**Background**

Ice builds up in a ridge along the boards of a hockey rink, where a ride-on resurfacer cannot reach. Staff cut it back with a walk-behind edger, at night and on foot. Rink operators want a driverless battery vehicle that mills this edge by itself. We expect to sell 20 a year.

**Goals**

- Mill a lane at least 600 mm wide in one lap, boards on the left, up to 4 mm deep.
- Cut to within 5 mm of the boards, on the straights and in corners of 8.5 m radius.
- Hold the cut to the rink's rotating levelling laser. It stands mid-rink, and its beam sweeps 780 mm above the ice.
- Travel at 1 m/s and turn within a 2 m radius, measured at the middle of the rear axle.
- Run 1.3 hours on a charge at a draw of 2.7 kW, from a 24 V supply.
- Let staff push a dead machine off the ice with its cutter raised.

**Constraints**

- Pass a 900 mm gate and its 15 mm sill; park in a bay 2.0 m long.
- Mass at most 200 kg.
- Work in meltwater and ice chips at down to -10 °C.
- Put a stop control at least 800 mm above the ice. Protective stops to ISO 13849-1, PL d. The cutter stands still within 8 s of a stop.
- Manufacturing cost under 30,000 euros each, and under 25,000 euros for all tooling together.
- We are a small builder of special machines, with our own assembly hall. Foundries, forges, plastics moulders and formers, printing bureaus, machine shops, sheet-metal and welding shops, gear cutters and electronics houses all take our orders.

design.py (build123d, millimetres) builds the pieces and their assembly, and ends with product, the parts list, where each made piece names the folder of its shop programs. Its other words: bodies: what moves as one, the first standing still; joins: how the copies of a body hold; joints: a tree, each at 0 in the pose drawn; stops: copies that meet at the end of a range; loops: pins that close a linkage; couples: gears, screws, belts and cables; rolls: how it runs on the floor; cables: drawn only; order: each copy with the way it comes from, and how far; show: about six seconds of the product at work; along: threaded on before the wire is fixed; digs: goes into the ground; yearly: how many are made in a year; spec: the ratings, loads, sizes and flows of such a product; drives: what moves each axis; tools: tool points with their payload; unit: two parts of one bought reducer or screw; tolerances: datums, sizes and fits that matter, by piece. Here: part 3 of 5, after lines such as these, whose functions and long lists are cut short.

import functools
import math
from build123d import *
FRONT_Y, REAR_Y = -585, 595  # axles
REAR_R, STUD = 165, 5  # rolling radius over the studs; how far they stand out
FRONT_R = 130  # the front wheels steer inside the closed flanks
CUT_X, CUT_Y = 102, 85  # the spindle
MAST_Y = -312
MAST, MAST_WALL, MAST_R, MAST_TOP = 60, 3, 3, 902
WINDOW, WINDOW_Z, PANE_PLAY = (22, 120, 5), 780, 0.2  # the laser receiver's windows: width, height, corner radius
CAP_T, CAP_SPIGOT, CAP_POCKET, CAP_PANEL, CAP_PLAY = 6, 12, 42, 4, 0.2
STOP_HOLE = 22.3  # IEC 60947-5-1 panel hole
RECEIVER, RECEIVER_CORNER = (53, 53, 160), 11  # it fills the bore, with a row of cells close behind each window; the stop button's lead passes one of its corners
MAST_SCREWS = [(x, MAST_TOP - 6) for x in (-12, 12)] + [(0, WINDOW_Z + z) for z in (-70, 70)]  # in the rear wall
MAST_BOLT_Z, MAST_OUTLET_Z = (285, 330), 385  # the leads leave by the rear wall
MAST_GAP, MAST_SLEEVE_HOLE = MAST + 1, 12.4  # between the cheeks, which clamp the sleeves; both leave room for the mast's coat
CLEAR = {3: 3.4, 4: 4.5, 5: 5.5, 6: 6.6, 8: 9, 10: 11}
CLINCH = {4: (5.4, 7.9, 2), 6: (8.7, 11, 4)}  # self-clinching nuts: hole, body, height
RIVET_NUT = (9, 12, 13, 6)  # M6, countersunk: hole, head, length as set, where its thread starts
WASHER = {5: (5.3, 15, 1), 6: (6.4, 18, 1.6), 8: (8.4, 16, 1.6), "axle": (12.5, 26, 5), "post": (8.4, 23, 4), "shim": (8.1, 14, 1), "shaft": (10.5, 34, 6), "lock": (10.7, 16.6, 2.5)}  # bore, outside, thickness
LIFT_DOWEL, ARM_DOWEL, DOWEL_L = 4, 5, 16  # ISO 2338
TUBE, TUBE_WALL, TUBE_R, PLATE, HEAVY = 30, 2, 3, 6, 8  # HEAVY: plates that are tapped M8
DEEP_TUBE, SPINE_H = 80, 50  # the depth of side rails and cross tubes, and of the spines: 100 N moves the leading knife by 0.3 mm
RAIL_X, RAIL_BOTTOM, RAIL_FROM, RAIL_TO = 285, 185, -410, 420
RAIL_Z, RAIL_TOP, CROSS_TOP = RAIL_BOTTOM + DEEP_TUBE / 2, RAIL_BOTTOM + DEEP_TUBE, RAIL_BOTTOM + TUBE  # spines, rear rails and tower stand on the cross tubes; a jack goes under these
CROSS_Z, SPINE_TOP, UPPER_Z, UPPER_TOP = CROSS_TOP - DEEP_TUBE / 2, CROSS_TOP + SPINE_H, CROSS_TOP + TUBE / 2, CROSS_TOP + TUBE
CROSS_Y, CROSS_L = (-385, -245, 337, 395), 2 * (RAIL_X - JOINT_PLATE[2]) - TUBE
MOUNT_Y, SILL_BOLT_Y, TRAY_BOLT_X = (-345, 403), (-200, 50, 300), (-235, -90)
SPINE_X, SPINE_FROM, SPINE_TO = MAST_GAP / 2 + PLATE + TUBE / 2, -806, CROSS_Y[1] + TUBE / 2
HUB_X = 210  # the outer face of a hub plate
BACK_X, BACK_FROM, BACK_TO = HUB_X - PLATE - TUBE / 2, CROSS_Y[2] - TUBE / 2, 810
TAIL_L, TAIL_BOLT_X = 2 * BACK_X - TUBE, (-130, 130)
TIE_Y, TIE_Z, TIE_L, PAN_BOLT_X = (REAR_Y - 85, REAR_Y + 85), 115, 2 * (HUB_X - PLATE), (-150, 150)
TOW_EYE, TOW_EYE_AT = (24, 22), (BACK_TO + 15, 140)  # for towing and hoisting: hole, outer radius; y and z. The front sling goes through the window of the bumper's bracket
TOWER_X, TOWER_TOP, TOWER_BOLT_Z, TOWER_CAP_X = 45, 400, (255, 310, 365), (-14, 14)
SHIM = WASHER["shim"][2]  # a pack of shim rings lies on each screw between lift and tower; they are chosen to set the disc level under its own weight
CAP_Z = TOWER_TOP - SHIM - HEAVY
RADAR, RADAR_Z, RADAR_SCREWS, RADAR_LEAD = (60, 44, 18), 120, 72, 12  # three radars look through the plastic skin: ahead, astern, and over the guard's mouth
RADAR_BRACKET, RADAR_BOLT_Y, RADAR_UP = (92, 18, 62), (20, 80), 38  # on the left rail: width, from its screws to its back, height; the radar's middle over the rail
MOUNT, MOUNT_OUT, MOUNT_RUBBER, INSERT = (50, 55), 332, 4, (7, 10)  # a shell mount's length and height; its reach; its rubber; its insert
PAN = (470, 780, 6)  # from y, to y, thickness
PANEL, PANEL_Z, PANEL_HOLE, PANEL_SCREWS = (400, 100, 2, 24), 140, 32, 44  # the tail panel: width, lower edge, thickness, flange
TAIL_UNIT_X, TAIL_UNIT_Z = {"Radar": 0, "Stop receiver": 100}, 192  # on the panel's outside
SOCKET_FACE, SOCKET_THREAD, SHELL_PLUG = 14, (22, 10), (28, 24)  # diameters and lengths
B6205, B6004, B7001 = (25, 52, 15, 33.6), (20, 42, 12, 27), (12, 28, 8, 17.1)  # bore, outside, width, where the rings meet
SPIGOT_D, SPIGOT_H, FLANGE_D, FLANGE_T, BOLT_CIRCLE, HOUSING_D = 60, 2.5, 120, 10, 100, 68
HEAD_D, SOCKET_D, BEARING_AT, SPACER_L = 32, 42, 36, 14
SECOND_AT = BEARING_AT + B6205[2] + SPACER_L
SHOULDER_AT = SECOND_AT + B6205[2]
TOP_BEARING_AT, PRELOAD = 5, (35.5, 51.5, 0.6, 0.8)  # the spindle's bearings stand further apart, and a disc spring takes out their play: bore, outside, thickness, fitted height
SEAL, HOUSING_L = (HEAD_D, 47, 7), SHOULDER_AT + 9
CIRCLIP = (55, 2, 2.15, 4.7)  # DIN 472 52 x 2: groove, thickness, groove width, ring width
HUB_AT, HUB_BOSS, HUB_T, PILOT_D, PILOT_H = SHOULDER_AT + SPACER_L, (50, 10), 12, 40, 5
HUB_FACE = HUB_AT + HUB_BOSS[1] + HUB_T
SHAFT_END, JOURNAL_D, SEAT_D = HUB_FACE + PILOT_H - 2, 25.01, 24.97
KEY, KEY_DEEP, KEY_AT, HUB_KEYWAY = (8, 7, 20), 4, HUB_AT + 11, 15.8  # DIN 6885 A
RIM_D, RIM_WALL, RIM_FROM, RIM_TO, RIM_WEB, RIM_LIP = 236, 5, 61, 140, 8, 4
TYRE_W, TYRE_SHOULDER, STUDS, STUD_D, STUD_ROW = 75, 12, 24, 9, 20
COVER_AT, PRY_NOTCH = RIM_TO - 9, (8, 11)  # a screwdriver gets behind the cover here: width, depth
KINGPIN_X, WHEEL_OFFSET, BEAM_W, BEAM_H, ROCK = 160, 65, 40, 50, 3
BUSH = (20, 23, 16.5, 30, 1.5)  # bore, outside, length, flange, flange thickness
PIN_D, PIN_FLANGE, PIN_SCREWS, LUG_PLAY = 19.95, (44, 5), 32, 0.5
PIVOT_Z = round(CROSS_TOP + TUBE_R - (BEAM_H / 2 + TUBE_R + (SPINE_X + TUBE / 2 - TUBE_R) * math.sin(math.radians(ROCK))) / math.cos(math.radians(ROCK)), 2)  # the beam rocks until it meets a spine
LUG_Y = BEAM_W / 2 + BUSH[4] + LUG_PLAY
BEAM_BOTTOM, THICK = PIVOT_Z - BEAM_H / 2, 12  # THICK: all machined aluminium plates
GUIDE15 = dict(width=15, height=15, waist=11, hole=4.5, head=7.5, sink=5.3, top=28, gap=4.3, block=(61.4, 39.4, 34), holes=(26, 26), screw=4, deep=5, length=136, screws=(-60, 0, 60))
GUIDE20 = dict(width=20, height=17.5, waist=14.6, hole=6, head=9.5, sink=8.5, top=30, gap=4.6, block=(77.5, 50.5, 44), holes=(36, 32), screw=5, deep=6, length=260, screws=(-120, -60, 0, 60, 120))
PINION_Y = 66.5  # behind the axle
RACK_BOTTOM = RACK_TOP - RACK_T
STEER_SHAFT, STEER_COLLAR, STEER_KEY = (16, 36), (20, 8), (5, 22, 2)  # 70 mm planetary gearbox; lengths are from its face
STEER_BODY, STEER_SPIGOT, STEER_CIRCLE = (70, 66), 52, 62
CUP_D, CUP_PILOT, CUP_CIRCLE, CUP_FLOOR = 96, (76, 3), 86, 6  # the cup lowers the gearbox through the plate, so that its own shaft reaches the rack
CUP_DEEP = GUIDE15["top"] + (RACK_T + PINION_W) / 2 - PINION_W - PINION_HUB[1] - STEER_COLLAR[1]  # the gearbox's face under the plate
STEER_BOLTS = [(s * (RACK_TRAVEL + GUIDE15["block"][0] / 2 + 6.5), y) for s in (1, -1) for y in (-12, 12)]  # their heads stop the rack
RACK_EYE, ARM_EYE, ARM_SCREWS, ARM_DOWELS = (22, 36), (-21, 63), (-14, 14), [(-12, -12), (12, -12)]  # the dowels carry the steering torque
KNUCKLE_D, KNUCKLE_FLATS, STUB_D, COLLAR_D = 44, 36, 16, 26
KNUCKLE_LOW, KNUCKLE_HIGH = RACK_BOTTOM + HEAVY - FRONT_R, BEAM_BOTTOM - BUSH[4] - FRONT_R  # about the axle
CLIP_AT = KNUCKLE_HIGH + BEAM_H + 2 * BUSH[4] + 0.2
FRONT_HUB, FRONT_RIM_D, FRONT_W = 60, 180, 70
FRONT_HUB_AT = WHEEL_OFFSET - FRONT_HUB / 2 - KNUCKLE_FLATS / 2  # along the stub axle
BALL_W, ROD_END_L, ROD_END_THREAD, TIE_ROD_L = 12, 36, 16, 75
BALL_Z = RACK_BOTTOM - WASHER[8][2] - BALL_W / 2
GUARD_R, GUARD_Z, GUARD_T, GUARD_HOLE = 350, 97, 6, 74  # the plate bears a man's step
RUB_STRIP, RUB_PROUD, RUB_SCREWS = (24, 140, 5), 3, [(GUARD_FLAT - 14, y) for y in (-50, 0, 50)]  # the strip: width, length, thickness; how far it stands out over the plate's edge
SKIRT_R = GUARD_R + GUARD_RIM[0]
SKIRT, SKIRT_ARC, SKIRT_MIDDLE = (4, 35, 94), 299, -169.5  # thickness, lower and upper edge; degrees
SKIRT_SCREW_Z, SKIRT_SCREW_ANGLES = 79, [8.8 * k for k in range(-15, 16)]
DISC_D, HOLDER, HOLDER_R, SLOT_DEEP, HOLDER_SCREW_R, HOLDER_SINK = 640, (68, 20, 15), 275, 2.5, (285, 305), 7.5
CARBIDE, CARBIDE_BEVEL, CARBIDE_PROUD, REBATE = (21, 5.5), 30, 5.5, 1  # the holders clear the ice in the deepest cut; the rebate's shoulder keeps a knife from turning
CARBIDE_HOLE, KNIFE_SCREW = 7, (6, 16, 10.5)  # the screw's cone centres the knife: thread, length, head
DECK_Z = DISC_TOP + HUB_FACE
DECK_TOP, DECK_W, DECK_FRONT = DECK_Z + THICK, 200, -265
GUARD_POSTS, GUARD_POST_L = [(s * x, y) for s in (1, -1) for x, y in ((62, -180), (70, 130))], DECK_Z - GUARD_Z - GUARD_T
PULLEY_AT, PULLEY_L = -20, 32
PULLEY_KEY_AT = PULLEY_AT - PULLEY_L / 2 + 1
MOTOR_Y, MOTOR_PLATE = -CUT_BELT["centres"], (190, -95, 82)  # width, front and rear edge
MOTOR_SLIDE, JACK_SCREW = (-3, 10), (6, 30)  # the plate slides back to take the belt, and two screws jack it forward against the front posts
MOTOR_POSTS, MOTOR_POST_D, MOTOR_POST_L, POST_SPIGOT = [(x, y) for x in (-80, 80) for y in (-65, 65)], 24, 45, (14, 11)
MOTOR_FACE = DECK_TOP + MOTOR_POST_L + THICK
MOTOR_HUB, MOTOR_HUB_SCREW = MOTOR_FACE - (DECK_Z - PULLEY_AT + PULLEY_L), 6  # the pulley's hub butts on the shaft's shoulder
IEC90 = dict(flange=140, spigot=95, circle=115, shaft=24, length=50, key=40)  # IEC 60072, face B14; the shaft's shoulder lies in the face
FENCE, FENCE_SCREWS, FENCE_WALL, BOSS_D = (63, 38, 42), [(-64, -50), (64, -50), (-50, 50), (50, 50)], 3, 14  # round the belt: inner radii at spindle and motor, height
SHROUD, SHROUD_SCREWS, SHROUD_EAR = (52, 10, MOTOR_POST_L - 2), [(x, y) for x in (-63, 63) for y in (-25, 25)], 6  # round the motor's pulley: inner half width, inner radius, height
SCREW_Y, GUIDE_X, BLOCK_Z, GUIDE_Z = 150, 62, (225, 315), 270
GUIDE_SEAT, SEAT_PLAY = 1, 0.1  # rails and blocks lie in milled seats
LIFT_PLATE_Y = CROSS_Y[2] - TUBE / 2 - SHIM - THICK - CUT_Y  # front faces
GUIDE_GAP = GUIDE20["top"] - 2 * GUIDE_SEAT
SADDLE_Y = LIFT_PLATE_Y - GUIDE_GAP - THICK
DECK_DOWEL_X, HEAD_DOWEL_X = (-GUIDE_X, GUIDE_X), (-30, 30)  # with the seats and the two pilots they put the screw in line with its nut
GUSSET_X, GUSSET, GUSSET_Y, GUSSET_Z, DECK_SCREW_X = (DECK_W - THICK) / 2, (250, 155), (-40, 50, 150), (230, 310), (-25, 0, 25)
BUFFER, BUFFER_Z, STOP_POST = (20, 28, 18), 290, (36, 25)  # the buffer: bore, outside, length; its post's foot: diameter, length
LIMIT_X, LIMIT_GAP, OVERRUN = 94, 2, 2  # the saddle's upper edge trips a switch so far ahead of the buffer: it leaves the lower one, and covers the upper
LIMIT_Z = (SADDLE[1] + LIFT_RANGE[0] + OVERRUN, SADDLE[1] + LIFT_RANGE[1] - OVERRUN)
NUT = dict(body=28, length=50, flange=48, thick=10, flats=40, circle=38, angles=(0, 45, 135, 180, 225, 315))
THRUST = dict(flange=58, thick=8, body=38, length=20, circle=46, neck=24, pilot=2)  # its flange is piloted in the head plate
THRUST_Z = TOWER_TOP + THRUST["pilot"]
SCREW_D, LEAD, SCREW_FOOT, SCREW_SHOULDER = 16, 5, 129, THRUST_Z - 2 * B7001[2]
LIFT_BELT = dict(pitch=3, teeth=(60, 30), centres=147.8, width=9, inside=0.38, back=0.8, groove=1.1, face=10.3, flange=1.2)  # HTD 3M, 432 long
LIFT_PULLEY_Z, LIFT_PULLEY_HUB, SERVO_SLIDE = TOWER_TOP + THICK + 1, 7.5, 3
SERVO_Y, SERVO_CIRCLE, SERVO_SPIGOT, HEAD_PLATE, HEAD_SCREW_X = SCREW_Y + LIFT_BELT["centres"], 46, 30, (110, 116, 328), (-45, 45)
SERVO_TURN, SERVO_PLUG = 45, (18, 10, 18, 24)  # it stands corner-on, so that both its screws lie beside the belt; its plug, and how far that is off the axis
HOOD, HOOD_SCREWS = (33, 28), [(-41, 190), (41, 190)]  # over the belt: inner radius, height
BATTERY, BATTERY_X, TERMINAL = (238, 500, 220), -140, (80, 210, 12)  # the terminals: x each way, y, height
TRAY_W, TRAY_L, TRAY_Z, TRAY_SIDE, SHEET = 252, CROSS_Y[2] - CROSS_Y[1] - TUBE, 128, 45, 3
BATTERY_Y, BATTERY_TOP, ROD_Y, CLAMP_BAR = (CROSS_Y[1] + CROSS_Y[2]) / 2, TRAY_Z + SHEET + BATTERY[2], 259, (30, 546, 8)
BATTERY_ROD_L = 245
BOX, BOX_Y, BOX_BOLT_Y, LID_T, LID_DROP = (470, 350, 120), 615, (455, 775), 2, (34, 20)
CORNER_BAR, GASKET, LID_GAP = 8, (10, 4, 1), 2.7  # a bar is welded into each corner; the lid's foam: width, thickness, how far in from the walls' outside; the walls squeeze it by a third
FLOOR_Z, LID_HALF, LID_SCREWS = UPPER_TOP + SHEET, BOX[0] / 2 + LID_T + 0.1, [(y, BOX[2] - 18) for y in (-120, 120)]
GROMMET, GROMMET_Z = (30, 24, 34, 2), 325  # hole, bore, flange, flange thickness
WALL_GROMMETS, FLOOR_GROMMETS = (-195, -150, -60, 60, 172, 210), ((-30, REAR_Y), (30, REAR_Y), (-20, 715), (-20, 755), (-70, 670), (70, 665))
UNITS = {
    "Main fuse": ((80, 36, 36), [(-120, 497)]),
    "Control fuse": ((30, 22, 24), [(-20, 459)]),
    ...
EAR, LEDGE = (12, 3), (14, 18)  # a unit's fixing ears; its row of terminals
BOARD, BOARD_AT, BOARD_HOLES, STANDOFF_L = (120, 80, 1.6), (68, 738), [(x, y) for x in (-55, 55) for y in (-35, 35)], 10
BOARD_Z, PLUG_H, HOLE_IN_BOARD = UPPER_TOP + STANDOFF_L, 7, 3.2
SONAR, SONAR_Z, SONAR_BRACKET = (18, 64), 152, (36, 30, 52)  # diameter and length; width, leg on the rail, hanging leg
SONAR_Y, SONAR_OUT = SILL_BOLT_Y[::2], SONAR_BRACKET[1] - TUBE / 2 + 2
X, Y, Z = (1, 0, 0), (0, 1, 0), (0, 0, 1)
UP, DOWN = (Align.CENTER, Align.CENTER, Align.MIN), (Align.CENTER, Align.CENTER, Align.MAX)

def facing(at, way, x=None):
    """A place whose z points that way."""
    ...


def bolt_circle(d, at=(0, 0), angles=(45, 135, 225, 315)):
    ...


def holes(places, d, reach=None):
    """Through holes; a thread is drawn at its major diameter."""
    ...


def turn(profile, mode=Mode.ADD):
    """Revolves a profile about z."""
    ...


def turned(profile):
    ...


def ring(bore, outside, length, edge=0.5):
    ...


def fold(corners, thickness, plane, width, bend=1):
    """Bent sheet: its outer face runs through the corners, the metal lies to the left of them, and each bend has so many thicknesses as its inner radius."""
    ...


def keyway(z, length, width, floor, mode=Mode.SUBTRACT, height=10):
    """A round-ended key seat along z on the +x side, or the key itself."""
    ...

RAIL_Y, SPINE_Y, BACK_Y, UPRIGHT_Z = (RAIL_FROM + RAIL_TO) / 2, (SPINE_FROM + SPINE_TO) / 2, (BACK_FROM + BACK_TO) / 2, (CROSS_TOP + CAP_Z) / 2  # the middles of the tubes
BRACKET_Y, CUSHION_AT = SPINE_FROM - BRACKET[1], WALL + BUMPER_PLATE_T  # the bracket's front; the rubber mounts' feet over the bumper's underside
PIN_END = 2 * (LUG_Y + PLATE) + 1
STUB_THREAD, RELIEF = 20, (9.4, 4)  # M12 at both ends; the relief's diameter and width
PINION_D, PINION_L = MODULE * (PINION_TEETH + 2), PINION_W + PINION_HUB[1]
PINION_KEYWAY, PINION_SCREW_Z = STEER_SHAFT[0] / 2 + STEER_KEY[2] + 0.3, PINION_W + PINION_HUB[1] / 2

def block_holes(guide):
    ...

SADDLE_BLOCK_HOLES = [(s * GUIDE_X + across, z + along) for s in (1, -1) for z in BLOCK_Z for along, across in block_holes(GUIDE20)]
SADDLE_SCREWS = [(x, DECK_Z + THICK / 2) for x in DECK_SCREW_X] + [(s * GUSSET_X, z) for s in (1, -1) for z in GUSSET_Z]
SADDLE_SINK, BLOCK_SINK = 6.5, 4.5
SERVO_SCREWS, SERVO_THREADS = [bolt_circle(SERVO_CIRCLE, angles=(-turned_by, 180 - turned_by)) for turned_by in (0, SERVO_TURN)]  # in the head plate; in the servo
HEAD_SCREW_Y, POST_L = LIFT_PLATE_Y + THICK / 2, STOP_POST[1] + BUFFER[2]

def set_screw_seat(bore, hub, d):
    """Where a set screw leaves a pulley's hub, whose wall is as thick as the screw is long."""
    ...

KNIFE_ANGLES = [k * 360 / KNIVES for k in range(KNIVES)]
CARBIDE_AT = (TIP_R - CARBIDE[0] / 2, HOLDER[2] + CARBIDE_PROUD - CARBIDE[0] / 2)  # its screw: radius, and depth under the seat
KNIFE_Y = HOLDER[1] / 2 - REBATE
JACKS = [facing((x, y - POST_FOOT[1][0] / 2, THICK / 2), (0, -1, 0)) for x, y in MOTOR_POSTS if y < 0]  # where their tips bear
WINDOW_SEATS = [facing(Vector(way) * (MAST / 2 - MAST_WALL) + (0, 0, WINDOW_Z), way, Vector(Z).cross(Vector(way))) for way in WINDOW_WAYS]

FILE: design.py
def make_mast_cap():
    spigot = MAST - 2 * (MAST_WALL + CAP_PLAY)
    with BuildPart() as cap:
        with BuildSketch():
            RectangleRounded(MAST, MAST, MAST_R)
        extrude(amount=CAP_T)
        with BuildSketch():
            RectangleRounded(spigot, spigot, 3)
        extrude(amount=-CAP_SPIGOT)
        with BuildSketch(Plane.XY.offset(CAP_T - CAP_PANEL)):
            RectangleRounded(CAP_POCKET, CAP_POCKET, 6)
        extrude(amount=-CAP_SPIGOT - CAP_T, mode=Mode.SUBTRACT)
        holes([(0, 0)], STOP_HOLE)
        holes([facing((x, spigot / 2, z - MAST_TOP), Y) for x, z in MAST_SCREWS[:2]], 3, 8)
    return cap.part


def make_receiver():
    """Its back lies on y = 0, against the mast's rear wall."""
    with BuildPart() as receiver:
        Box(*RECEIVER, align=(Align.CENTER, Align.MAX, Align.CENTER))
        chamfer(receiver.edges().filter_by(Axis.Z), RECEIVER_CORNER)
        with Locations(*[facing((x, 0, z - WINDOW_Z), Y) for x, z in MAST_SCREWS[2:]]):
            Cylinder(1.5, 8, align=DOWN, mode=Mode.SUBTRACT)
    return receiver.part


def make_stop_body():
    return turned([(0, -15), (22, -15), (22, 0), (29.5, 0), (29.5, 11, 1.5), (18.2, 11), (18.2, 4), (0, 4)])


def make_stop_head():
    return turned([(0, 9), (18, 9), (18, 17), (29, 17), (29, 28), (40, 33), (40, 38, 1.5), (20, 39), (0, 39)])


def make_stop_nut():
    return turned(ring(22, 29, 6))


def make_stop_contacts():
    with BuildPart() as contacts:
        with Locations((0, 0, -13)):
            Box(29.5, 29.5, 6, align=DOWN)
            with Locations((-5, 0, -6), (5, 0, -6)):
                Box(9.7, 38, 28, align=DOWN)
            Cylinder(11, 2, align=DOWN, mode=Mode.SUBTRACT)
    return contacts.part


# ================================================================ battery and control box
def tray(size, side, end, thickness=SHEET, corner=7):
    """An open box of sheet, standing on z = 0, with walls side high along y and end high along x; each stops so far short of a corner."""
    a, b = size[0] / 2, size[1] / 2
    fold([(-a, side), (-a, 0), (a, 0), (a, side)], thickness, Plane.XZ, size[1] - 2 * corner)
    fold([(-b, end), (-b, 0), (b, 0), (b, end)], thickness, Plane.YZ, size[0] - 2 * corner)


def make_battery_tray():
    with BuildPart() as pan:
        tray((TRAY_W, TRAY_L), TRAY_SIDE, CROSS_TOP - TRAY_Z)
        holes([facing((x - BATTERY_X, 0, CROSS_Z - TRAY_Z), Y) for x in TRAY_BOLT_X], CLEAR[6])
        holes([(0, -ROD_Y), (0, ROD_Y)], CLINCH[6][0])
    return pan.part


def make_clamp_bar():
    with BuildPart() as bar:
        Box(*CLAMP_BAR, align=UP)
        holes([(0, -ROD_Y), (0, ROD_Y)], CLEAR[6])
    return bar.part


def make_battery():
    with BuildPart() as battery:
        Box(*BATTERY, align=UP)
        fillet(battery.edges().filter_by(Axis.Z), 10)
        chamfer(battery.edges().group_by(Axis.Z)[0], 3)
        with Locations(*[(s * TERMINAL[0], TERMINAL[1], BATTERY[2]) for s in (1, -1)]):
            Box(28, 36, TERMINAL[2] + 8, align=UP)  # M8 terminals under their boots
    return battery.part


def ears(name):
    (length, _, _), places = UNITS[name]
    return [(x + s * (length + EAR[0]) / 2, y) for x, y in places for s in (1, -1)]


def in_box(points):
    return [(x, y - BOX_Y) for x, y in points]


UNIT_SCREWS = [at for name in UNITS for at in ears(name)]
STANDOFFS = [(BOARD_AT[0] + x, BOARD_AT[1] + y) for x, y in BOARD_HOLES]


def make_control_box():
    with BuildPart() as box:
        tray(BOX, BOX[2], BOX[2], corner=CORNER_BAR)
        holes(in_box((s * BACK_X, y) for s in (1, -1) for y in BOX_BOLT_Y), CLEAR[6], 5)
        holes(in_box(UNIT_SCREWS), CLINCH[4][0], 5)
        holes(in_box(STANDOFFS), 4.2, 5)
        holes(in_box(FLOOR_GROMMETS), GROMMET[0], 5)
        holes([facing((x, -BOX[1] / 2, GROMMET_Z - UPPER_TOP), Y) for x in WALL_GROMMETS], GROMMET[0], 5)
        holes([facing((0, y, z), X) for y, z in LID_SCREWS], CLINCH[4][0])
    return box.part


def make_corner_bar():
    with BuildPart() as bar:
        Box(CORNER_BAR, CORNER_BAR, BOX[2], align=UP)
    return bar.part


LID_TOP = BOX[2] + LID_GAP + LID_T


def make_box_lid():
    """Lying on its back."""
    with BuildPart() as lid:
        tray((2 * LID_HALF, 2 * LID_HALF - BOX[0] + BOX[1]), *LID_DROP, LID_T, 5)
        holes([facing((0, y, LID_TOP - z), X) for y, z in LID_SCREWS], CLEAR[4])
    return lid.part


def make_lid_gasket():
    """Drawn as it is before the walls squeeze it."""
    width, thickness, inset = GASKET
    with BuildPart() as gasket:
        with BuildSketch():
            RectangleRounded(BOX[0] - 2 * inset, BOX[1] - 2 * inset, width / 2)
            Rectangle(BOX[0] - 2 * (inset + width), BOX[1] - 2 * (inset + width), mode=Mode.SUBTRACT)
        extrude(amount=thickness)
    return gasket.part


def unit(name):
    """A bought module: a ribbed case with a row of terminals along its front, and an ear at each end."""
    length, width, height = UNITS[name][0]
    with BuildPart() as module:
        with BuildSketch():
            SlotOverall(length + 2 * EAR[0], EAR[0])
        extrude(amount=EAR[1])
        Box(length, width, LEDGE[1], align=UP)
        with Locations((0, LEDGE[0] / 2)):
            Box(length, width - LEDGE[0], height, align=UP)
        with Locations((0, LEDGE[0] / 2, height)):
            with GridLocations(8, 1, length // 8 - 1, 1):
                Box(4, width - LEDGE[0], 6, mode=Mode.SUBTRACT)
        holes([(s * (length + EAR[0]) / 2, 0) for s in (1, -1)], CLEAR[4])
    return module.part


def make_controller_board():
    with BuildPart() as board:
        Box(*BOARD, align=UP)
        holes(BOARD_HOLES, HOLE_IN_BOARD)
    return board.part


def make_grommet():
    """A push-in cable entry whose membrane is pierced for each lead, and grips it; drawn open."""
    hole, bore, flange, lip = GROMMET
    return turned([(bore, -SHEET - lip), (hole - 1, -SHEET - lip), (hole + 2, -SHEET), (hole, -SHEET), (hole, 0), (flange, 0), (flange, lip, 0.8), (bore, lip, 0.8)])


def panel_unit(front):
    """Switch, lever or socket: it stands behind the panel, whose back is z = 0."""
    with BuildPart() as fitting:
        Box(56, 50, 40, align=DOWN)
        turn([(0, 0), (PANEL_HOLE - 1, 0), (PANEL_HOLE - 1, SOCKET_FACE, 1), (0, SOCKET_FACE)])
        with Locations((0, 0, SOCKET_FACE)):
            if front == "handle":
                Box(8, 28, 16, align=UP)
            elif front == "socket":
                Cylinder(SOCKET_THREAD[0] / 2, SOCKET_THREAD[1], align=DOWN, mode=Mode.SUBTRACT)
            else:  # a button, or a cap over the contacts
                Cylinder({"button": 11, "cap": 15}[front], 6, align=UP)
        with Locations(*bolt_circle(PANEL_SCREWS, angles=(0, 180))):
            Cylinder(2, 10, align=DOWN, mode=Mode.SUBTRACT)
    return fitting.part


def make_shell_plug():
    """It takes all leads of the shell, and is undone before the shell is lifted off; its coupling ring is drawn in one with it."""
    (d, deep), (body, length) = SOCKET_THREAD, SHELL_PLUG
    return turned([(0, 1 - deep), (d, 1 - deep, 0.8), (d, 0), (body, 0, 1), (body, length, 3), (0, length)])


def make_sonar():
    """An M18 x 1 ultrasonic sensor, which looks along z; its hexagon bears on z = 0."""
    d, length = SONAR
    with BuildPart() as sensor:
        turn([(0, 14 - length), (d, 14 - length, 2), (d, 14, 0.5), (d - 4, 14), (d - 4, 13), (0, 13)])
        with BuildSketch():
            RegularPolygon(12, 6, major_radius=False)
        extrude(amount=-4)
    return sensor.part


# ================================================================ standard parts
def hex_socket(across, top, depth):
    with BuildSketch(Plane.XY.offset(top)) as socket:
        RegularPolygon(across / 2, 6, major_radius=False)
    extrude(socket.sketch, amount=-depth, mode=Mode.SUBTRACT)


def shank(d, length):
    return [(0, -length), (d, -length, min(0.12 * d, 0.6))]


@functools.cache
def cap_screw(d, length):
    """ISO 4762"""
    head, key = {3: (5.5, 2.5), 4: (7, 3), 5: (8.5, 4), 6: (10, 5), 8: (13, 6), 10: (16, 8)}[d]
    with BuildPart() as screw:
        turn([*shank(d, length), (d, 0), (head, 0), (head, d, 0.1 * d), (0, d)])
        hex_socket(key, d, 0.55 * d)
    return screw.part


@functools.cache
def button_screw(d, length):
    """ISO 7380"""
    head, high, key = {4: (7.6, 2.2, 2.5), 5: (9.5, 2.75, 3), 6: (10.5, 3.3, 4), 8: (14, 4.4, 5), 10: (17.5, 5.5, 6)}[d]
    with BuildPart() as screw:
        with BuildSketch(Plane.XZ):
            with BuildLine():
                Polyline((0.22 * head, high), (0, high), (0, -length), (0.38 * d, -length), (d / 2, 0.12 * d - length), (d / 2, 0), (head / 2, 0), (head / 2, 0.15 * high))
                ThreePointArc((head / 2, 0.15 * high), (0.38 * head, 0.66 * high), (0.22 * head, high))
            make_face()
        revolve(axis=Axis.Z)
        hex_socket(key, high, 0.55 * high)
    return screw.part


@functools.cache
def countersunk_screw(d, length):
    """ISO 10642"""
    with BuildPart() as screw:
        turn([*shank(d, length), (d, -0.62 * d), (2.24 * d, 0), (0, 0)])
        hex_socket({3: 2, 10: 6}[d], 0, 0.44 * d)
    return screw.part


@functools.cache
def set_screw(d, length):
    """ISO 4026"""
    with BuildPart() as screw:
        turn([*shank(d, length), (d, 0), (0, 0)])
        hex_socket(d / 2, 0, 0.39 * length)
    return screw.part


@functools.cache
def hex_nut(d, across, high, collar=0):
    with BuildPart() as nut:
        with BuildSketch():
            RegularPolygon(across / 2, 6, major_radius=False)
        extrude(amount=high)
        turn([(0, 0), (across, 0), (1.2 * across, 0.08 * across), (1.2 * across, high - 0.08 * across), (across, high), (0, high)], Mode.INTERSECT)
        if collar:
            turn([(0, high), (0.94 * across, high), (0.8 * across, high + collar), (0, high + collar)])
        holes([(0, 0)], d)
    return nut.part


def nylon_nut(d):
    """ISO 7040"""
    return hex_nut(d, *{6: (10, 5.2, 1.8), 8: (13, 6.8, 2.4), 12: (18, 10.8, 3.6)}[d])


@functools.cache
def washer(size):
    return turned(ring(*WASHER[size], 0))


def dowel(d):
    """ISO 2338"""
    return turned([(0, 0), (d, 0, 0.1 * d), (d, DOWEL_L, 0.1 * d), (0, DOWEL_L)])


def threaded_rod(d, length):
    return turned([*shank(d, length), (d, 0), (0, 0)])


def inner_ring(bearing):
    bore, _, width, middle = bearing
    return turned([(bore, 0, 0.3), (middle, 0), (middle, width), (bore, width, 0.3)])


def outer_ring(bearing):
    _, outside, width, middle = bearing
    return turned([(middle + 0.6, 0), (outside, 0, 0.3), (outside, width, 0.3), (middle + 0.6, width)])


def circlip(groove, thickness, width):
    """Sprung into its groove; a negative width for one in a bore."""
    with BuildPart() as clip:
        turn(ring(*sorted((groove, groove + 2 * width)), thickness, 0))
        Box(groove, groove / 7, 10, align=(Align.MIN, Align.CENTER, Align.CENTER), mode=Mode.SUBTRACT)
    return clip.part


def make_shaft_seal():
    shaft, outside, width = SEAL
    return turned([(shaft, 1), (shaft + 3, 0), (shaft + 5, 0), (shaft + 5, width - 2), (outside - 3, width - 2), (outside - 3, 0), (outside, 0, 0.5), (outside, width), (shaft + 2, width), (shaft, width - 1), (shaft + 2, width / 2)])


def make_key():
    with BuildPart() as key:
        keyway(0, KEY[2], KEY[0], B6205[0] / 2 - KEY_DEEP, Mode.ADD, KEY[1])
    return key.part


def make_bush():
    bore, outside, length, flange, lip = BUSH
    return turned([(bore, lip - length), (outside, lip - length, 0.6), (outside, 0), (flange, 0), (flange, lip), (bore, lip, 0.5)])


def make_insert():
    return turned([(6, -INSERT[1]), (INSERT[0], -INSERT[1]), (INSERT[0], 0), (6, 0)])


def clinch_nut(d):
    hole, body, height = CLINCH[d]
    return turned([(d, -0.9), (hole, -0.9), (hole, 0), (body, 0), (body, height), (d, height)])


def make_rivet_nut():
    """The collar that its neck folds into behind the wall is left off."""
    hole, head, length, neck = RIVET_NUT
    return turned([(6, -length), (hole, -length, 0.4), (hole, (hole - head) / 2), (head, 0), (7.2, 0), (7.2, -neck), (6, -neck)])


# ================================================================ assembly: each copy's place and body, in the order in which it goes in
# Screws go in with medium thread locker, or with a locking patch where they touch plastic; bearings and guides have grease for -30 C
PLACES, BODIES, JOINS, ORDER, FASTENERS = {}, {"frame": []}, [], [], {}
SIDES = {"left": 1, "right": -1}
AHEAD, BELOW = (0, -1, 0), (0, 0, -1)
STANDARDS = {"Cap screw": "ISO4762", "Button screw": "ISO7380", "Countersunk screw": "ISO10642", "Set screw": "ISO4026"}


def place(body, name, places):
    """Enters copies of a piece on a body, and gives their names."""
    known = PLACES.setdefault(name, [])
    copies = [f"{name}-{len(known) + k + 1}" for k in range(len(places))]
    known += places
    BODIES.setdefault(body, []).extend(copies)
    return copies


def pointing(at, way=Z):
    """Where an axis of a place points."""
    return tuple(round(v, 6) + 0.0 for v in (at * Pos(way)).position - at.position)


def put(steps, copies, way, travel=60):
    steps.append({"put": copies, "from": way, "travel": travel})
    return copies


def fit(steps, body, name, places, way=None, travel=60):
    """Places copies, and brings each in from the way given or from its own z."""
    copies, ways = place(body, name, places), [way or pointing(at) for at in places]
    for one in dict.fromkeys(ways):
        put(steps, [copy for copy, w in zip(copies, ways) if w == one], one, travel)
    return copies


def screws(steps, body, kind, d, length, places):
    FASTENERS[f"{kind} M{d}x{length}"] = {"bought": f"{STANDARDS[kind]} M{d}x{length}", "finish": "stainless steel"}
    return fit(steps, body, f"{kind} M{d}x{length}", places, travel=length + 2)


def rivet_nuts(tube, places):
    join("crimp", fit(ORDER, "frame", "Rivet nut", places, travel=RIVET_NUT[2] + 2), [tube])


def onto_tubes(seats, thickness):
    """Screws a sheet onto rivet nuts."""
    screws(ORDER, "frame", "Button screw", 6, 16 if thickness < PAN[2] else 20, [at * Pos(0, 0, thickness) for places in seats.values() for at in places])


def washered(places, kind, length, travel=12):
    """M6 screws, each on a large washer."""
    fit(ORDER, "frame", "Large washer", places, travel=travel)
    screws(ORDER, "frame", kind, 6, length, [at * Pos(0, 0, WASHER[6][2]) for at in places])


def dowels(steps, body, d, places, host):
    """Pressed half their length into holes whose mouths are the places."""
    join("press", fit(steps, body, f"Dowel {d}x{DOWEL_L}", [at * Pos(0, 0, -DOWEL_L / 2) for at in places], travel=DOWEL_L), host)


def bearing(steps, size, inner_body, outer_body, at, way, travel):
    return put(steps, place(inner_body, f"Inner ring {size}", [at]) + place(outer_body, f"Outer ring {size}", [at]), way, travel)


def bench(name, steps=ORDER):
    """The steps of a group that is built aside."""
    steps.append({"group": name, "steps": []})
    return steps[-1]["steps"]


def join(how, these, those):
    JOINS.extend([a, b, how] for a in these for b in those)


def on(at, points, z=0, way=Z):
    """Places at points of a place's own x-y plane."""
    return [at * facing((x, y, z), way) for x, y in points]


# Where panels are screwed to the frame, by the tube that holds the nuts
SILL_SEATS = {"Side rail-2": [Pos(-RAIL_X, y, RAIL_TOP) for y in SILL_BOLT_Y]}
SONAR_SEATS = {"Side rail-1": [facing((RAIL_X, y, RAIL_BOTTOM), BELOW) for y in SONAR_Y]}
RADAR_SEATS = {"Side rail-1": [Pos(RAIL_X, y, RAIL_TOP) for y in RADAR_BOLT_Y]}

TRAY_SEATS = {f"Tray tube-{k + 1}": [facing((x, BATTERY_Y + s * TRAY_L / 2, CROSS_Z), (0, -s, 0)) for x in TRAY_BOLT_X] for k, s in enumerate((-1, 1))}
BOX_SEATS = {f"Rear rail-{k + 1}": [Pos(s * BACK_X, y, UPPER_TOP) for y in BOX_BOLT_Y] for k, s in enumerate((1, -1))}
PAN_SEATS = {f"Tie tube-{k + 1}": [facing((x, y, TIE_Z - TUBE / 2), BELOW) for x in PAN_BOLT_X] for k, y in enumerate(TIE_Y)}
TAIL_SEATS = {"Tail tube-1": [facing((x, BACK_TO, UPPER_Z), Y) for x in TAIL_BOLT_X]}


def weld_frame():
    """In a jig; the mast cheeks and the pivot lugs are welded against gauge blocks."""
    def weld(name, places, onto, way=Z, travel=60):
        copies = fit(ORDER, "frame", name, places, way, travel)
        join("weld", copies, onto)
        return copies

    def joint_plate(s, y, onto):
        return weld("Joint plate", [facing((s * CROSS_L / 2, y, CROSS_TOP - DEEP_TUBE - 5), (s, 0, 0), (0, s, 0))], onto, (-1, 0, 0))

    rail, cross, ends = weld("Side rail", [Pos(RAIL_X, RAIL_Y, RAIL_Z) * Rot(0, 180, 0)], []), [], []
    for name, y, flip in zip(("Cross tube", "Tray tube", "Tray tube", "Cross tube"), CROSS_Y, (0, 0, 180, 0)):
        cross += weld(name, [Pos(0, y, CROSS_Z) * Rot(flip, 0, 0)], joint_plate(1, y, rail), (-1, 0, 0))
        ends += joint_plate(-1, y, cross[-1:])
    weld("Side rail", [Pos(-RAIL_X, RAIL_Y, RAIL_Z)], ends, (-1, 0, 0))
    spines = weld("Spine", [Pos(s * SPINE_X, SPINE_Y, CROSS_TOP + SPINE_H / 2) for s in (1, -1)], cross[:2])
    weld("Pivot lug", [facing((0, FRONT_Y + y, PIVOT_Z), AHEAD, X) for y in (-LUG_Y, LUG_Y + PLATE)], spines, BELOW)
    weld("Bumper bracket", [Location()], spines, AHEAD, 80)
    rails, plates, uprights = [], [], []
    for s, spine in zip((1, -1), spines):
        weld("Mast cheek", [facing((s * (MAST_GAP + PLATE) / 2 - PLATE / 2, MAST_Y, CROSS_TOP), X, Y)], [spine])
        rails += weld("Rear rail", [Pos(s * BACK_X, BACK_Y, UPPER_Z)], cross[2:])
        plates += weld("Hub plate", [facing((s * (HUB_X - PLATE / 2) - PLATE / 2, REAR_Y, REAR_R), X, Y)], rails[-1:], (s, 0, 0))
        weld("Tow lug", [facing((s * (HUB_X - PLATE / 2) - PLATE / 2, *TOW_EYE_AT), X, Y)], rails[-1:], (s, 0, 0))
        uprights += weld("Upright", [Pos(CUT_X + s * TOWER_X, CROSS_Y[2], UPRIGHT_Z)], cross[2:3])
        weld("Sleeve", [facing((CUT_X + s * TOWER_X, CROSS_Y[2] - TUBE / 2, z), Y) for z in TOWER_BOLT_Z], uprights[-1:], Y, TUBE + 5)
    weld("Tail tube", [Pos(0, BACK_TO - TUBE / 2, UPPER_Z)], rails)
    weld("Tie tube", [Pos(0, y, TIE_Z) for y in TIE_Y], plates, BELOW)
    weld("Tower cap", [Pos(CUT_X, CROSS_Y[2], CAP_Z)], uprights)
    for s, upright in zip((1, -1), uprights):
        weld("Tower gusset", [facing((CUT_X + s * (TOWER_X + (TUBE + PLATE) / 2) - PLATE / 2, CROSS_Y[2], CROSS_TOP), X, Y)], [upright, cross[3]], Y, 100)
    for seats in (SILL_SEATS, SONAR_SEATS, RADAR_SEATS, TRAY_SEATS, BOX_SEATS, PAN_SEATS, TAIL_SEATS):
        for tube, places in seats.items():
            rivet_nuts(tube, places)


def cartridge(steps, at, fixed, turning, shaft):
    """Housing, bearings, seal and shaft are put together on the bench, and come in along their axis."""
    aside, inward = bench(f"{turning} cartridge", steps), pointing(at, BELOW)
    housing = fit(aside, fixed, "Bearing housing", [at])
    outer = bearing(aside, 6205, turning, fixed, at * Pos(0, 0, SECOND_AT), inward, HOUSING_L)
    first, between, spring = (TOP_BEARING_AT, "sleeve", PRELOAD[3]) if shaft == "Spindle" else (BEARING_AT, "spacer", 0)
    behind = at * Pos(0, 0, first + B6205[2])
    fit(aside, fixed, f"Outer {between}", [behind * Pos(0, 0, spring)], inward, HOUSING_L)
    fit(aside, turning, f"Inner {between}", [behind], inward, HOUSING_L)
    if spring:
        fit(aside, fixed, "Preload spring", [behind], inward, HOUSING_L)
    inner = bearing(aside, 6205, turning, fixed, at * Pos(0, 0, first), inward, HOUSING_L)
    join("snap", fit(aside, fixed, "Bore circlip", [at * Pos(0, 0, first - CIRCLIP[1])], inward, HOUSING_L), housing)
    join("press", fit(aside, turning, shaft, [at], inward, SHAFT_END + 10), [outer[0], inner[0]])
    join("press", fit(aside, fixed, "Shaft seal", [at * Pos(0, 0, HOUSING_L - SEAL[2])]), housing)
    put(steps, [f"@{turning} cartridge"], pointing(at), 80)


def end_screw(steps, body, at):
    """It only holds a hub or pulley on: the key carries the torque."""
    fit(steps, body, "Shaft washer", [at], travel=10)
    fit(steps, body, "Lock washer", [at * Pos(0, 0, WASHER["shaft"][2])], travel=10)
    screws(steps, body, "Button screw", 10, 25, [at * Pos(0, 0, WASHER["shaft"][2] + WASHER["lock"][2])])


def keyed_hub(steps, at, turning):
    fit(steps, turning, "Inner spacer", [at * Pos(0, 0, SHOULDER_AT)])
    fit(steps, turning, "Key", [at * Pos(0, 0, KEY_AT)], pointing(at, X), 10)
    fit(steps, turning, "Hub", [at])
    end_screw(steps, turning, at * Pos(0, 0, HUB_FACE + PILOT_H))


def rear_axle(s):
    return Pos(s * HUB_X, REAR_Y, REAR_R) * Rot(0, s * 90, 0)


def mount_rear_drive(side, s):
    axle, wheel = rear_axle(s), f"{side} wheel"
    motor = place("frame", "Wheel motor", [axle * Pos(0, 0, -PLATE) * Rot(0, 0, s * 90)]) + place(wheel, "Wheel motor shaft", [axle * Pos(0, 0, -PLATE)])
    ORDER.append({"put": motor, "path": [[-s * (SPIGOT_H + 1), 0, 0], [0, 0, -REAR_R]]})
    cartridge(ORDER, axle, "frame", wheel, "Half shaft")
    screws(ORDER, "frame", "Cap screw", 8, 30, on(axle, bolt_circle(BOLT_CIRCLE), FLANGE_T))
    keyed_hub(ORDER, axle, wheel)


def mount_rear_wheel(side, s):
    axle, wheel, aside = rear_axle(s), f"{side} wheel", bench(f"{side} rear wheel")
    rim = fit(aside, wheel, "Rear rim", [axle])
    join("glue", fit(aside, wheel, "Rear tyre", [axle * Pos(0, 0, RIM_TO - TYRE_W / 2)], travel=TYRE_W + 5), rim)
    put(ORDER, [f"@{side} rear wheel"], (s, 0, 0), 120)
    screws(ORDER, wheel, "Cap screw", 10, 20, on(axle, bolt_circle(BOLT_CIRCLE), HUB_FACE + RIM_WEB))
    join("snap", fit(ORDER, wheel, "Wheel cover", [axle * Pos(0, 0, COVER_AT)], travel=30), rim)


def rail_with_blocks(steps, guide, size, fixed, sliding, at, blocks):
    fit(steps, fixed, f"Guide rail {size}", [at])
    screws(steps, fixed, "Cap screw", guide["screw"], 20, on(at, [(x, 0) for x in guide["screws"]], guide["height"] - guide["sink"]))
    for x in blocks:
        fit(steps, sliding, f"Guide block {size}", [at * Pos(x, 0, 0)], pointing(at, X), guide["length"])


def tie_rod_eyes(s):
    return Vector(s * RACK_EYE[0], FRONT_Y + RACK_EYE[1], BALL_Z), Vector(s * (KINGPIN_X + ARM_EYE[0]), FRONT_Y + ARM_EYE[1], BALL_Z)


def mount_knuckle(steps, side, s):
    body, kingpin, aside = f"{side} knuckle", Pos(s * KINGPIN_X, FRONT_Y, FRONT_R), bench(f"{side} knuckle", steps)
    stub, arm = kingpin * facing((s * KNUCKLE_FLATS / 2, 0, 0), (s, 0, 0)), kingpin * Pos(0, 0, KNUCKLE_LOW - HEAVY / 2) * Rot(0, 90 - s * 90, 0) * Pos(0, 0, -HEAVY / 2)

    def axle_nut(steps, at):
        fit(steps, body, "Axle washer", [at], travel=STUB_THREAD + 1)
        fit(steps, body, "Nut M12", [at * Pos(0, 0, WASHER["axle"][2])], travel=STUB_THREAD)

    knuckle = fit(aside, body, "Knuckle", [kingpin])
    fit(aside, body, "Stub axle", [stub])
    axle_nut(aside, stub * facing((0, 0, -KNUCKLE_FLATS), BELOW))
    dowels(aside, body, ARM_DOWEL, on(kingpin, ARM_DOWELS, KNUCKLE_LOW, BELOW), knuckle)
    fit(aside, body, "Steering arm", [arm], BELOW)
    screws(aside, body, "Cap screw", 6, 16, on(kingpin, [(0, y) for y in ARM_SCREWS], KNUCKLE_LOW - HEAVY, BELOW))
    put(steps, [f"@{side} knuckle"], BELOW, 100)
    join("snap", fit(steps, body, "Kingpin circlip", [kingpin * Pos(0, 0, CLIP_AT)], travel=10), knuckle)

    wheel, middle, aside = f"{side} front wheel", stub * Pos(0, 0, FRONT_HUB_AT + FRONT_HUB / 2), bench(f"{side} front wheel", steps)
    rim = put(aside, place(wheel, "Front rim", [middle]) + place(wheel, "Front tyre", [middle]), Z)[:1]
    join("press", bearing(aside, 6004, body, wheel, stub * Pos(0, 0, FRONT_HUB_AT), (-s, 0, 0), 30)[1:], rim)
    fit(aside, body, "Wheel spacer", [stub * Pos(0, 0, FRONT_HUB_AT + B6004[2])])
    join("press", bearing(aside, 6004, body, wheel, stub * Pos(0, 0, FRONT_HUB_AT + FRONT_HUB - B6004[2]), (s, 0, 0), 30)[1:], rim)
    put(steps, [f"@{side} front wheel"], (s, 0, 0), 100)
    axle_nut(steps, stub * Pos(0, 0, FRONT_HUB_AT + FRONT_HUB))


def mount_tie_rod(steps, side, s):
    body, (inner, outer), aside = f"{side} tie rod", tie_rod_eyes(s), bench(f"{side} tie rod", steps)
    along = (outer - inner).normalized()
    fit(aside, body, "Tie rod", [facing((inner + outer + along * TIE_ROD_L) / 2, along)])
    for eye, way, carrier in ((inner, along, "rack"), (outer, -along, f"{side} knuckle")):
        fit(aside, body, "Thin nut M8", [facing(eye + way * ROD_END_L, way)], tuple(-way), 30)
        put(aside, place(body, "Rod end", [facing(eye, Z, way)]) + place(carrier, "Rod end ball", [Pos(eye)]), tuple(-way), 30)
    for eye, carrier in ((inner, "rack"), (outer, f"{side} knuckle")):
        fit(aside, carrier, "Washer M8", [Pos(eye) * Pos(0, 0, BALL_W / 2)], travel=10)
    put(steps, [f"@{side} tie rod"], BELOW)
    for eye, carrier, length in ((inner, "rack", 25), (outer, f"{side} knuckle", 22)):
        screws(steps, carrier, "Cap screw", 8, length, [facing(eye - (0, 0, BALL_W / 2), BELOW)])


def mount_front_axle():
    steps, pivot, plate = bench("front axle"), Pos(0, FRONT_Y, PIVOT_Z), Pos(0, FRONT_Y, BEAM_BOTTOM - THICK)
    beam = fit(steps, "beam", "Front beam", [pivot])
    seats = [facing((x, 0, s * BEAM_H / 2), (0, 0, s)) for x in (KINGPIN_X, -KINGPIN_X) for s in (1, -1)] + [facing((0, s * BEAM_W / 2, 0), (0, s, 0)) for s in (1, -1)]
    join("press", fit(steps, "beam", "Bush", [pivot * at for at in seats], travel=20), beam)

    gear, cup = bench("steering gear", steps), plate * Pos(0, PINION_Y, 0)
    shaft = cup * Pos(0, 0, -CUP_DEEP) * Rot(0, 0, -90)
    fit(gear, "beam", "Steering plate", [plate])
    rail_with_blocks(gear, GUIDE15, 15, "beam", "rack", plate * Rot(180, 0, 0), [0])
    fit(gear, "beam", "Gearbox cup", [cup], BELOW, 20)
    screws(gear, "beam", "Cap screw", 5, 25, on(cup, bolt_circle(CUP_CIRCLE), -CUP_DEEP - CUP_FLOOR, BELOW))
    put(gear, place("beam", "Steering motor", [shaft]) + place("pinion", "Steering motor shaft", [shaft]), Z)
    screws(gear, "beam", "Cap screw", 5, 16, on(cup, bolt_circle(STEER_CIRCLE), -CUP_DEEP - CUP_FLOOR, BELOW))
    pinion = shaft * Pos(0, 0, -STEER_COLLAR[1] - PINION_L)
    fit(gear, "pinion", "Pinion", [pinion], BELOW, 40)
    screws(gear, "pinion", "Set screw", 5, 6, [pinion * facing((-(STEER_SHAFT[0] - 0.03) / 2 - 6, 0, PINION_SCREW_Z), (-1, 0, 0))])
    put(steps, ["@steering gear"], BELOW, 200)
    screws(steps, "beam", "Cap screw", 8, 30, on(plate, STEER_BOLTS, 0, BELOW))
    rack = Pos(0, FRONT_Y, RACK_BOTTOM)
    fit(steps, "rack", "Rack", [rack], BELOW, 30)
    screws(steps, "rack", "Cap screw", 4, 16, on(rack, block_holes(GUIDE15), 0, BELOW))
    for side, s in SIDES.items():
        mount_knuckle(steps, side, s)
        mount_tie_rod(steps, side, s)

    put(ORDER, ["@front axle"], BELOW, 330)
    pin = pivot * facing((0, -LUG_Y - PLATE, 0), Y, X)
    fit(ORDER, "frame", "Pivot pin", [pin], AHEAD, PIN_END + 2)
    screws(ORDER, "frame", "Cap screw", 5, 10, on(pin, bolt_circle(PIN_SCREWS, angles=(0, 180)), -PIN_FLANGE[1], BELOW))


def at_cutter(x=0, y=0, z=0):
    return Pos(CUT_X + x, CUT_Y + y, z)


def upright_at(front):
    """The place of an upright plate of the lift, by its front face."""
    return facing((CUT_X, CUT_Y + front + THICK, 0), AHEAD, X)


def belt_round(steps, body, name, at):
    steps.append({"put": place(body, name, [at * Rot(0, 0, -90 if body == "carriage" else 90)]), "in_place": "wound"})


def mount_lift():
    steps, plate, saddle, deck = bench("lift"), upright_at(LIFT_PLATE_Y), upright_at(SADDLE_Y), at_cutter(z=DECK_Z)
    back = fit(steps, "frame", "Lift plate", [plate])
    dowels(steps, "frame", LIFT_DOWEL, [at_cutter(x, HEAD_SCREW_Y, TOWER_TOP) for x in HEAD_DOWEL_X], back)
    for s in (1, -1):
        rail_with_blocks(steps, GUIDE20, 20, "frame", "carriage", plate * Pos(s * GUIDE_X, GUIDE_Z, THICK - GUIDE_SEAT) * Rot(0, 0, 90), [z - GUIDE_Z for z in BLOCK_Z])
    post = plate * Pos(0, BUFFER_Z, THICK)
    join("glue", fit(steps, "frame", "Stop post", [post]), fit(steps, "frame", "Buffer", [post * Pos(0, 0, STOP_POST[1])]))
    screws(steps, "frame", "Cap screw", 10, 55, [post * Pos(0, 0, POST_L)])

    aside = bench("carriage", steps)
    dowels(aside, "carriage", LIFT_DOWEL, on(deck, [(x, SADDLE_Y) for x in DECK_DOWEL_X], THICK / 2, Y), fit(aside, "carriage", "Deck", [deck]))
    fit(aside, "carriage", "Gusset", [facing((CUT_X + s * GUSSET_X - THICK / 2, CUT_Y + SADDLE_Y, DECK_TOP), X, Y) for s in (1, -1)], Z)
    screws(aside, "carriage", "Cap screw", 6, 25, on(deck, [(s * GUSSET_X, y) for s in (1, -1) for y in GUSSET_Y], 0, BELOW))
    fit(aside, "carriage", "Saddle", [saddle], Y)
    screws(aside, "carriage", "Cap screw", 6, 16, on(saddle, SADDLE_SCREWS, SADDLE_SINK, BELOW))
    put(steps, ["@carriage"], AHEAD)
    screws(steps, "carriage", "Cap screw", 5, 12, on(saddle, SADDLE_BLOCK_HOLES, THICK - BLOCK_SINK))

    nut, top, head = at_cutter(0, SCREW_Y, DECK_Z - NUT["thick"]), at_cutter(0, SCREW_Y, THRUST_Z), at_cutter(z=TOWER_TOP)
    put(steps, place("ball screw", "Ball screw", [at_cutter(0, SCREW_Y, SCREW_SHOULDER)]) + place("carriage", "Ball nut", [nut]), BELOW, 320)
    screws(steps, "carriage", "Cap screw", 5, 20, on(nut, bolt_circle(NUT["circle"], angles=NUT["angles"]), 0, BELOW))
    aside = bench("thrust bearing", steps)
    fit(aside, "frame", "Thrust housing", [top])
    for k in (2, 1):
        bearing(aside, 7001, "ball screw", "frame", top * Pos(0, 0, -k * B7001[2]), Z, 30)
    put(steps, ["@thrust bearing"], Z)
    fit(steps, "ball screw", "Bearing nut", [top], travel=40)
    fit(steps, "frame", "Head plate", [head])
    screws(steps, "frame", "Cap screw", 6, 25, on(head, [(x, HEAD_SCREW_Y) for x in HEAD_SCREW_X], THICK))
    screws(steps, "frame", "Cap screw", 5, 20, on(top, bolt_circle(THRUST["circle"]), THICK - THRUST["pilot"]))

    uprights, cap = [(s * TOWER_X, z) for s in (1, -1) for z in TOWER_BOLT_Z], [(x, CROSS_Y[2] - CUT_Y) for x in TOWER_CAP_X]
    fit(steps, "frame", "Shim ring", on(plate, uprights, 0, BELOW) + on(head, cap, 0, BELOW), travel=10)  # held with a dab of grease until their screws are in
    put(ORDER, ["@lift"], Z, 300)
    screws(ORDER, "frame", "Cap screw", 8, 45, on(plate, uprights, -TUBE - SHIM, BELOW))
    screws(ORDER, "frame", "Cap screw", 8, 20, on(head, cap, THICK))
    servo = at_cutter(0, SERVO_Y, TOWER_TOP)
    motor = place("frame", "Lift motor", [servo * Rot(0, 0, SERVO_TURN)]) + place("lift rotor", "Lift motor shaft", [servo])
    ORDER.append({"put": motor, "path": [[0, 0, -32], [0, 80, 0]]})
    screws(ORDER, "frame", "Cap screw", 4, 20, on(servo, SERVO_SCREWS, THICK))  # pulled tight once the belt is taut
    for body, name, y, bore in (("ball screw", "Screw pulley", SCREW_Y, 10), ("lift rotor", "Servo pulley", SERVO_Y, 8)):
        wheel = at_cutter(0, y, LIFT_PULLEY_Z) * Rot(0, 0, 90 if y == SCREW_Y else -90)
        fit(ORDER, body, name, [wheel], travel=30)
        screws(ORDER, body, "Set screw", 4, 6, [wheel * set_screw_seat(bore, LIFT_PULLEY_HUB, 4)])
    belt_round(ORDER, "frame", "Lift belt", at_cutter(0, SCREW_Y, LIFT_PULLEY_Z + LIFT_PULLEY_HUB + LIFT_BELT["flange"] + LIFT_BELT["face"] / 2))
    fit(ORDER, "frame", "Belt hood", [head * Pos(0, SCREW_Y, THICK)], travel=30)
    screws(ORDER, "frame", "Cap screw", 5, 35, on(head, HOOD_SCREWS, THICK + HOOD[1]))
    limits = [(LIMIT_X, z) for z in LIMIT_Z]
    fit(ORDER, "frame", "Limit switch", on(plate, limits, THICK + GUIDE_GAP - LIMIT_GAP, BELOW), travel=45)
    fit(ORDER, "frame", "Thin nut M12", on(plate, limits, 0, BELOW), travel=25)


def mount_cutter():
    spindle, motor = at_cutter(z=DECK_Z) * Rot(180, 0, 0), at_cutter(0, MOTOR_Y, MOTOR_FACE)
    cartridge(ORDER, spindle, "carriage", "spindle", "Spindle")
    screws(ORDER, "carriage", "Cap screw", 8, 20, on(spindle, bolt_circle(BOLT_CIRCLE), FLANGE_T))
    fit(ORDER, "spindle", "Key", [spindle * Pos(0, 0, PULLEY_KEY_AT)], X, 10)
    fit(ORDER, "spindle", "Spindle pulley", [spindle * Pos(0, 0, PULLEY_AT - PULLEY_L)], Z, 40)
    end_screw(ORDER, "spindle", spindle * facing((0, 0, PULLEY_AT - PULLEY_L), BELOW))

    aside, plate, wheel = bench("cutter motor"), motor * Pos(0, 0, -THICK), motor * Rot(180, 0, 0)
    put(aside, place("carriage", "Cutter motor", [motor]) + place("cutter rotor", "Cutter motor shaft", [motor]), Z)
    fit(aside, "cutter rotor", "Motor pulley", [wheel], BELOW, 60)
    screws(aside, "cutter rotor", "Set screw", MOTOR_HUB_SCREW, MOTOR_HUB_SCREW + 2, [wheel * set_screw_seat(IEC90["shaft"] - 0.03, MOTOR_HUB, MOTOR_HUB_SCREW)])
    fit(aside, "carriage", "Motor plate", [plate], BELOW)
    screws(aside, "carriage", "Button screw", 8, 25, on(plate, bolt_circle(IEC90["circle"]), 0, BELOW))
    fit(aside, "carriage", "Pulley shroud", [plate], BELOW)
    screws(aside, "carriage", "Cap screw", 5, 16, on(plate, SHROUD_SCREWS, -SHROUD_EAR, BELOW))

    def post_screws(places):
        fit(ORDER, "carriage", "Post washer", places, travel=10)
        screws(ORDER, "carriage", "Cap screw", 8, 20, [at * Pos(0, 0, WASHER["post"][2]) for at in places])

    fit(ORDER, "carriage", "Motor post", on(plate, MOTOR_POSTS, -MOTOR_POST_L))
    post_screws(on(plate, MOTOR_POSTS, -MOTOR_POST_L - THICK, BELOW))
    put(ORDER, ["@cutter motor"], Z, 250)  # with the belt hung on its pulley, and slid back; the belt's other end then drops over the open spindle pulley
    belt_round(ORDER, "carriage", "Cutter belt", at_cutter(z=DECK_Z - PULLEY_AT + PULLEY_L / 2))
    screws(ORDER, "carriage", "Cap screw", *JACK_SCREW, [plate * at * Pos(0, 0, JACK_SCREW[1]) for at in JACKS])
    post_screws(on(plate, MOTOR_POSTS, THICK))
    fit(ORDER, "carriage", "Belt fence", [at_cutter(z=DECK_TOP)])
    fit(ORDER, "carriage", "Fence lid", [at_cutter(z=DECK_TOP + FENCE[2])], travel=30)
    screws(ORDER, "carriage", "Cap screw", 5, 55, on(at_cutter(z=DECK_TOP + FENCE[2]), FENCE_SCREWS, SHEET))

    aside, guard, arc = bench("guard"), at_cutter(z=GUARD_Z), at_cutter(z=SKIRT_SCREW_Z) * Rot(0, 0, SKIRT_MIDDLE)
    join("weld", fit(aside, "carriage", "Guard plate", [guard]), fit(aside, "carriage", "Guard rim", [arc], BELOW, 20))
    fit(aside, "carriage", "Skirt", [arc], BELOW, 70)
    row = [arc * Rot(0, 0, a) * facing((SKIRT_R + SKIRT[0], 0, 0), X) for a in SKIRT_SCREW_ANGLES]
    fit(aside, "carriage", "Skirt washer", row, travel=5)
    screws(aside, "carriage", "Button screw", 5, 12, [at * Pos(0, 0, WASHER[5][2]) for at in row])
    fit(aside, "carriage", "Guard post", on(guard, GUARD_POSTS, GUARD_T))
    fit(aside, "carriage", "Rubbing strip", [guard * Pos(0, 0, GUARD_T)])
    fit(aside, "carriage", "Skirt washer", on(guard, RUB_SCREWS, GUARD_T + RUB_STRIP[2]), travel=5)
    screws(aside, "carriage", "Button screw", 5, 12, on(guard, RUB_SCREWS, GUARD_T + RUB_STRIP[2] + WASHER[5][2]))
    put(ORDER, ["@guard"], BELOW, 110)
    screws(ORDER, "carriage", "Cap screw", 8, 90, on(guard, GUARD_POSTS, 0, BELOW))
    keyed_hub(ORDER, spindle, "spindle")

    aside, disc = bench("cutter"), spindle * Pos(0, 0, HUB_FACE)
    seats = [disc * Rot(0, 0, a) * Pos(0, 0, THICK - SLOT_DEEP) for a in KNIFE_ANGLES]
    knives = [seat * facing((CARBIDE_AT[0], KNIFE_Y, CARBIDE_AT[1]), Y, X) for seat in seats]
    fit(aside, "spindle", "Cutter disc", [disc])
    fit(aside, "spindle", "Knife holder", seats, travel=20)
    screws(aside, "spindle", "Cap screw", 6, 16, [seat * Pos(r, 0, HOLDER[2] - HOLDER_SINK) for seat in seats for r in HOLDER_SCREW_R])
    fit(aside, "spindle", "Knife", knives, travel=10)
    fit(aside, "spindle", "Knife screw", [at * Pos(0, 0, CARBIDE[1]) for at in knives], travel=KNIFE_SCREW[1] + 2)
    put(ORDER, ["@cutter"], BELOW, 40)
    screws(ORDER, "spindle", "Countersunk screw", 10, 25, on(disc, bolt_circle(BOLT_CIRCLE), THICK))


def mount_battery():
    aside, floor, rods = bench("battery tray"), Pos(BATTERY_X, BATTERY_Y, TRAY_Z), [(0, -ROD_Y), (0, ROD_Y)]
    join("press", fit(aside, "frame", "Battery tray", [floor]), fit(aside, "frame", "Clinch nut M6", on(floor, rods, 0, BELOW), travel=10))
    put(ORDER, ["@battery tray"], Z, 130)
    onto_tubes(TRAY_SEATS, SHEET)
    fit(ORDER, "frame", "Battery", [floor * Pos(0, 0, SHEET)], travel=130)
    fit(ORDER, "frame", "Battery rod", on(floor, rods, BATTERY_ROD_L - 4), travel=10)
    bar = Pos(BATTERY_X, BATTERY_Y, BATTERY_TOP)
    fit(ORDER, "frame", "Clamp bar", [bar], travel=30)
    fit(ORDER, "frame", "Nut M6", on(bar, rods, CLAMP_BAR[2]), travel=15)


def mount_control_box():
    aside, box, floor = bench("control box"), Pos(0, BOX_Y, UPPER_TOP), Pos(0, 0, FLOOR_Z)
    case = fit(aside, "frame", "Control box", [box])
    corners = [(s * (BOX[0] - CORNER_BAR) / 2, t * (BOX[1] - CORNER_BAR) / 2) for s in (1, -1) for t in (1, -1)]
    join("weld", fit(aside, "frame", "Corner bar", on(box, corners), travel=BOX[2] + 10), case)  # tight, all the way up
    join("press", fit(aside, "frame", "Standoff", on(Location(), STANDOFFS, UPPER_TOP), BELOW, 15), case)
    nuts = on(Location(), UNIT_SCREWS, UPPER_TOP, BELOW) + [box * facing((s * (BOX[0] / 2 - SHEET), y, z), (-s, 0, 0)) for s in (1, -1) for y, z in LID_SCREWS]
    join("press", fit(aside, "frame", "Clinch nut M4", nuts, travel=10), case)
    join("snap", fit(aside, "frame", "Grommet", on(floor, FLOOR_GROMMETS) + [facing((x, BOX_Y - BOX[1] / 2, GROMMET_Z), AHEAD) for x in WALL_GROMMETS], travel=10), case)
    put(ORDER, ["@control box"], Z, 200)
    onto_tubes(BOX_SEATS, SHEET)
    for name, (_, places) in UNITS.items():
        fit(ORDER, "frame", name, on(floor, places), travel=BOX[2])
    screws(ORDER, "frame", "Button screw", 4, 8, on(floor, UNIT_SCREWS, EAR[1]))
    fit(ORDER, "frame", "Controller board", [Pos(*BOARD_AT, BOARD_Z)], travel=BOX[2])
    screws(ORDER, "frame", "Cap screw", 3, 6, on(Location(), STANDOFFS, BOARD_Z + BOARD[2]))
    aside, lid = bench("box lid"), box * Pos(0, 0, LID_TOP) * Rot(180, 0, 0)
    join("glue", fit(aside, "frame", "Box lid", [lid]), fit(aside, "frame", "Lid gasket", [lid * Pos(0, 0, LID_T)]))
    put(ORDER, ["@box lid"], Z)
    screws(ORDER, "frame", "Button screw", 4, 8, [box * facing((s * LID_HALF, y, z), (s, 0, 0)) for s in (1, -1) for y, z in LID_SCREWS])


def mount_mast():
    aside, top = bench("mast"), Pos(0, MAST_Y, MAST_TOP)
    mast = fit(aside, "frame", "Mast", [Pos(0, MAST_Y, 0)])
    join("glue", fit(aside, "frame", "Mast window", [Pos(0, MAST_Y, 0) * at for at in WINDOW_SEATS], travel=10), mast)
    join("glue", fit(aside, "frame", "Mast sleeve", [facing((-MAST_GAP / 2, MAST_Y, z), X) for z in MAST_BOLT_Z], travel=MAST_GAP + 5), mast)
    fit(aside, "frame", "Laser receiver", [Pos(0, MAST_Y + MAST / 2 - MAST_WALL, WINDOW_Z)], travel=220)
    sunk = [facing((x, MAST_Y + MAST / 2, z), Y) for x, z in MAST_SCREWS]
    screws(aside, "frame", "Countersunk screw", 3, 8, sunk[2:])
    cap, button = bench("mast cap", aside), top * Pos(0, 0, CAP_T)
    fit(cap, "frame", "Mast cap", [top])
    put(cap, place("frame", "Stop button", [button]) + place("mushroom", "Stop mushroom", [button]), Z, 30)
    fit(cap, "frame", "Stop nut", [button * facing((0, 0, -CAP_PANEL), BELOW)], travel=20)
    fit(cap, "frame", "Stop contacts", [button], BELOW, 20)
    put(aside, ["@mast cap"], Z)
    screws(aside, "frame", "Countersunk screw", 3, 8, sunk[:2])
    join("snap", fit(aside, "frame", "Grommet", [facing((0, MAST_Y + MAST / 2, MAST_OUTLET_Z), Y)], travel=10), mast)
    put(ORDER, ["@mast"], Z, 150)
    heads, nuts = [[facing((s * (MAST_GAP / 2 + PLATE), MAST_Y, z), (s, 0, 0)) for z in MAST_BOLT_Z] for s in (1, -1)]
    screws(ORDER, "frame", "Cap screw", 8, 85, heads)
    fit(ORDER, "frame", "Nut M8", nuts, travel=15)


LEFT_BRACKET = Pos(RAIL_X, sum(RADAR_BOLT_Y) / 2, RAIL_TOP)
FRONT_RADAR, LEFT_RADAR = facing((0, BRACKET_Y, RADAR_Z), AHEAD, X), LEFT_BRACKET * facing((SHEET - RADAR_BRACKET[1], 0, RADAR_UP), X, Y)
TAIL_UNITS = {name: facing((x, BACK_TO + PANEL[2], TAIL_UNIT_Z), Y, X) for name, x in TAIL_UNIT_X.items()}
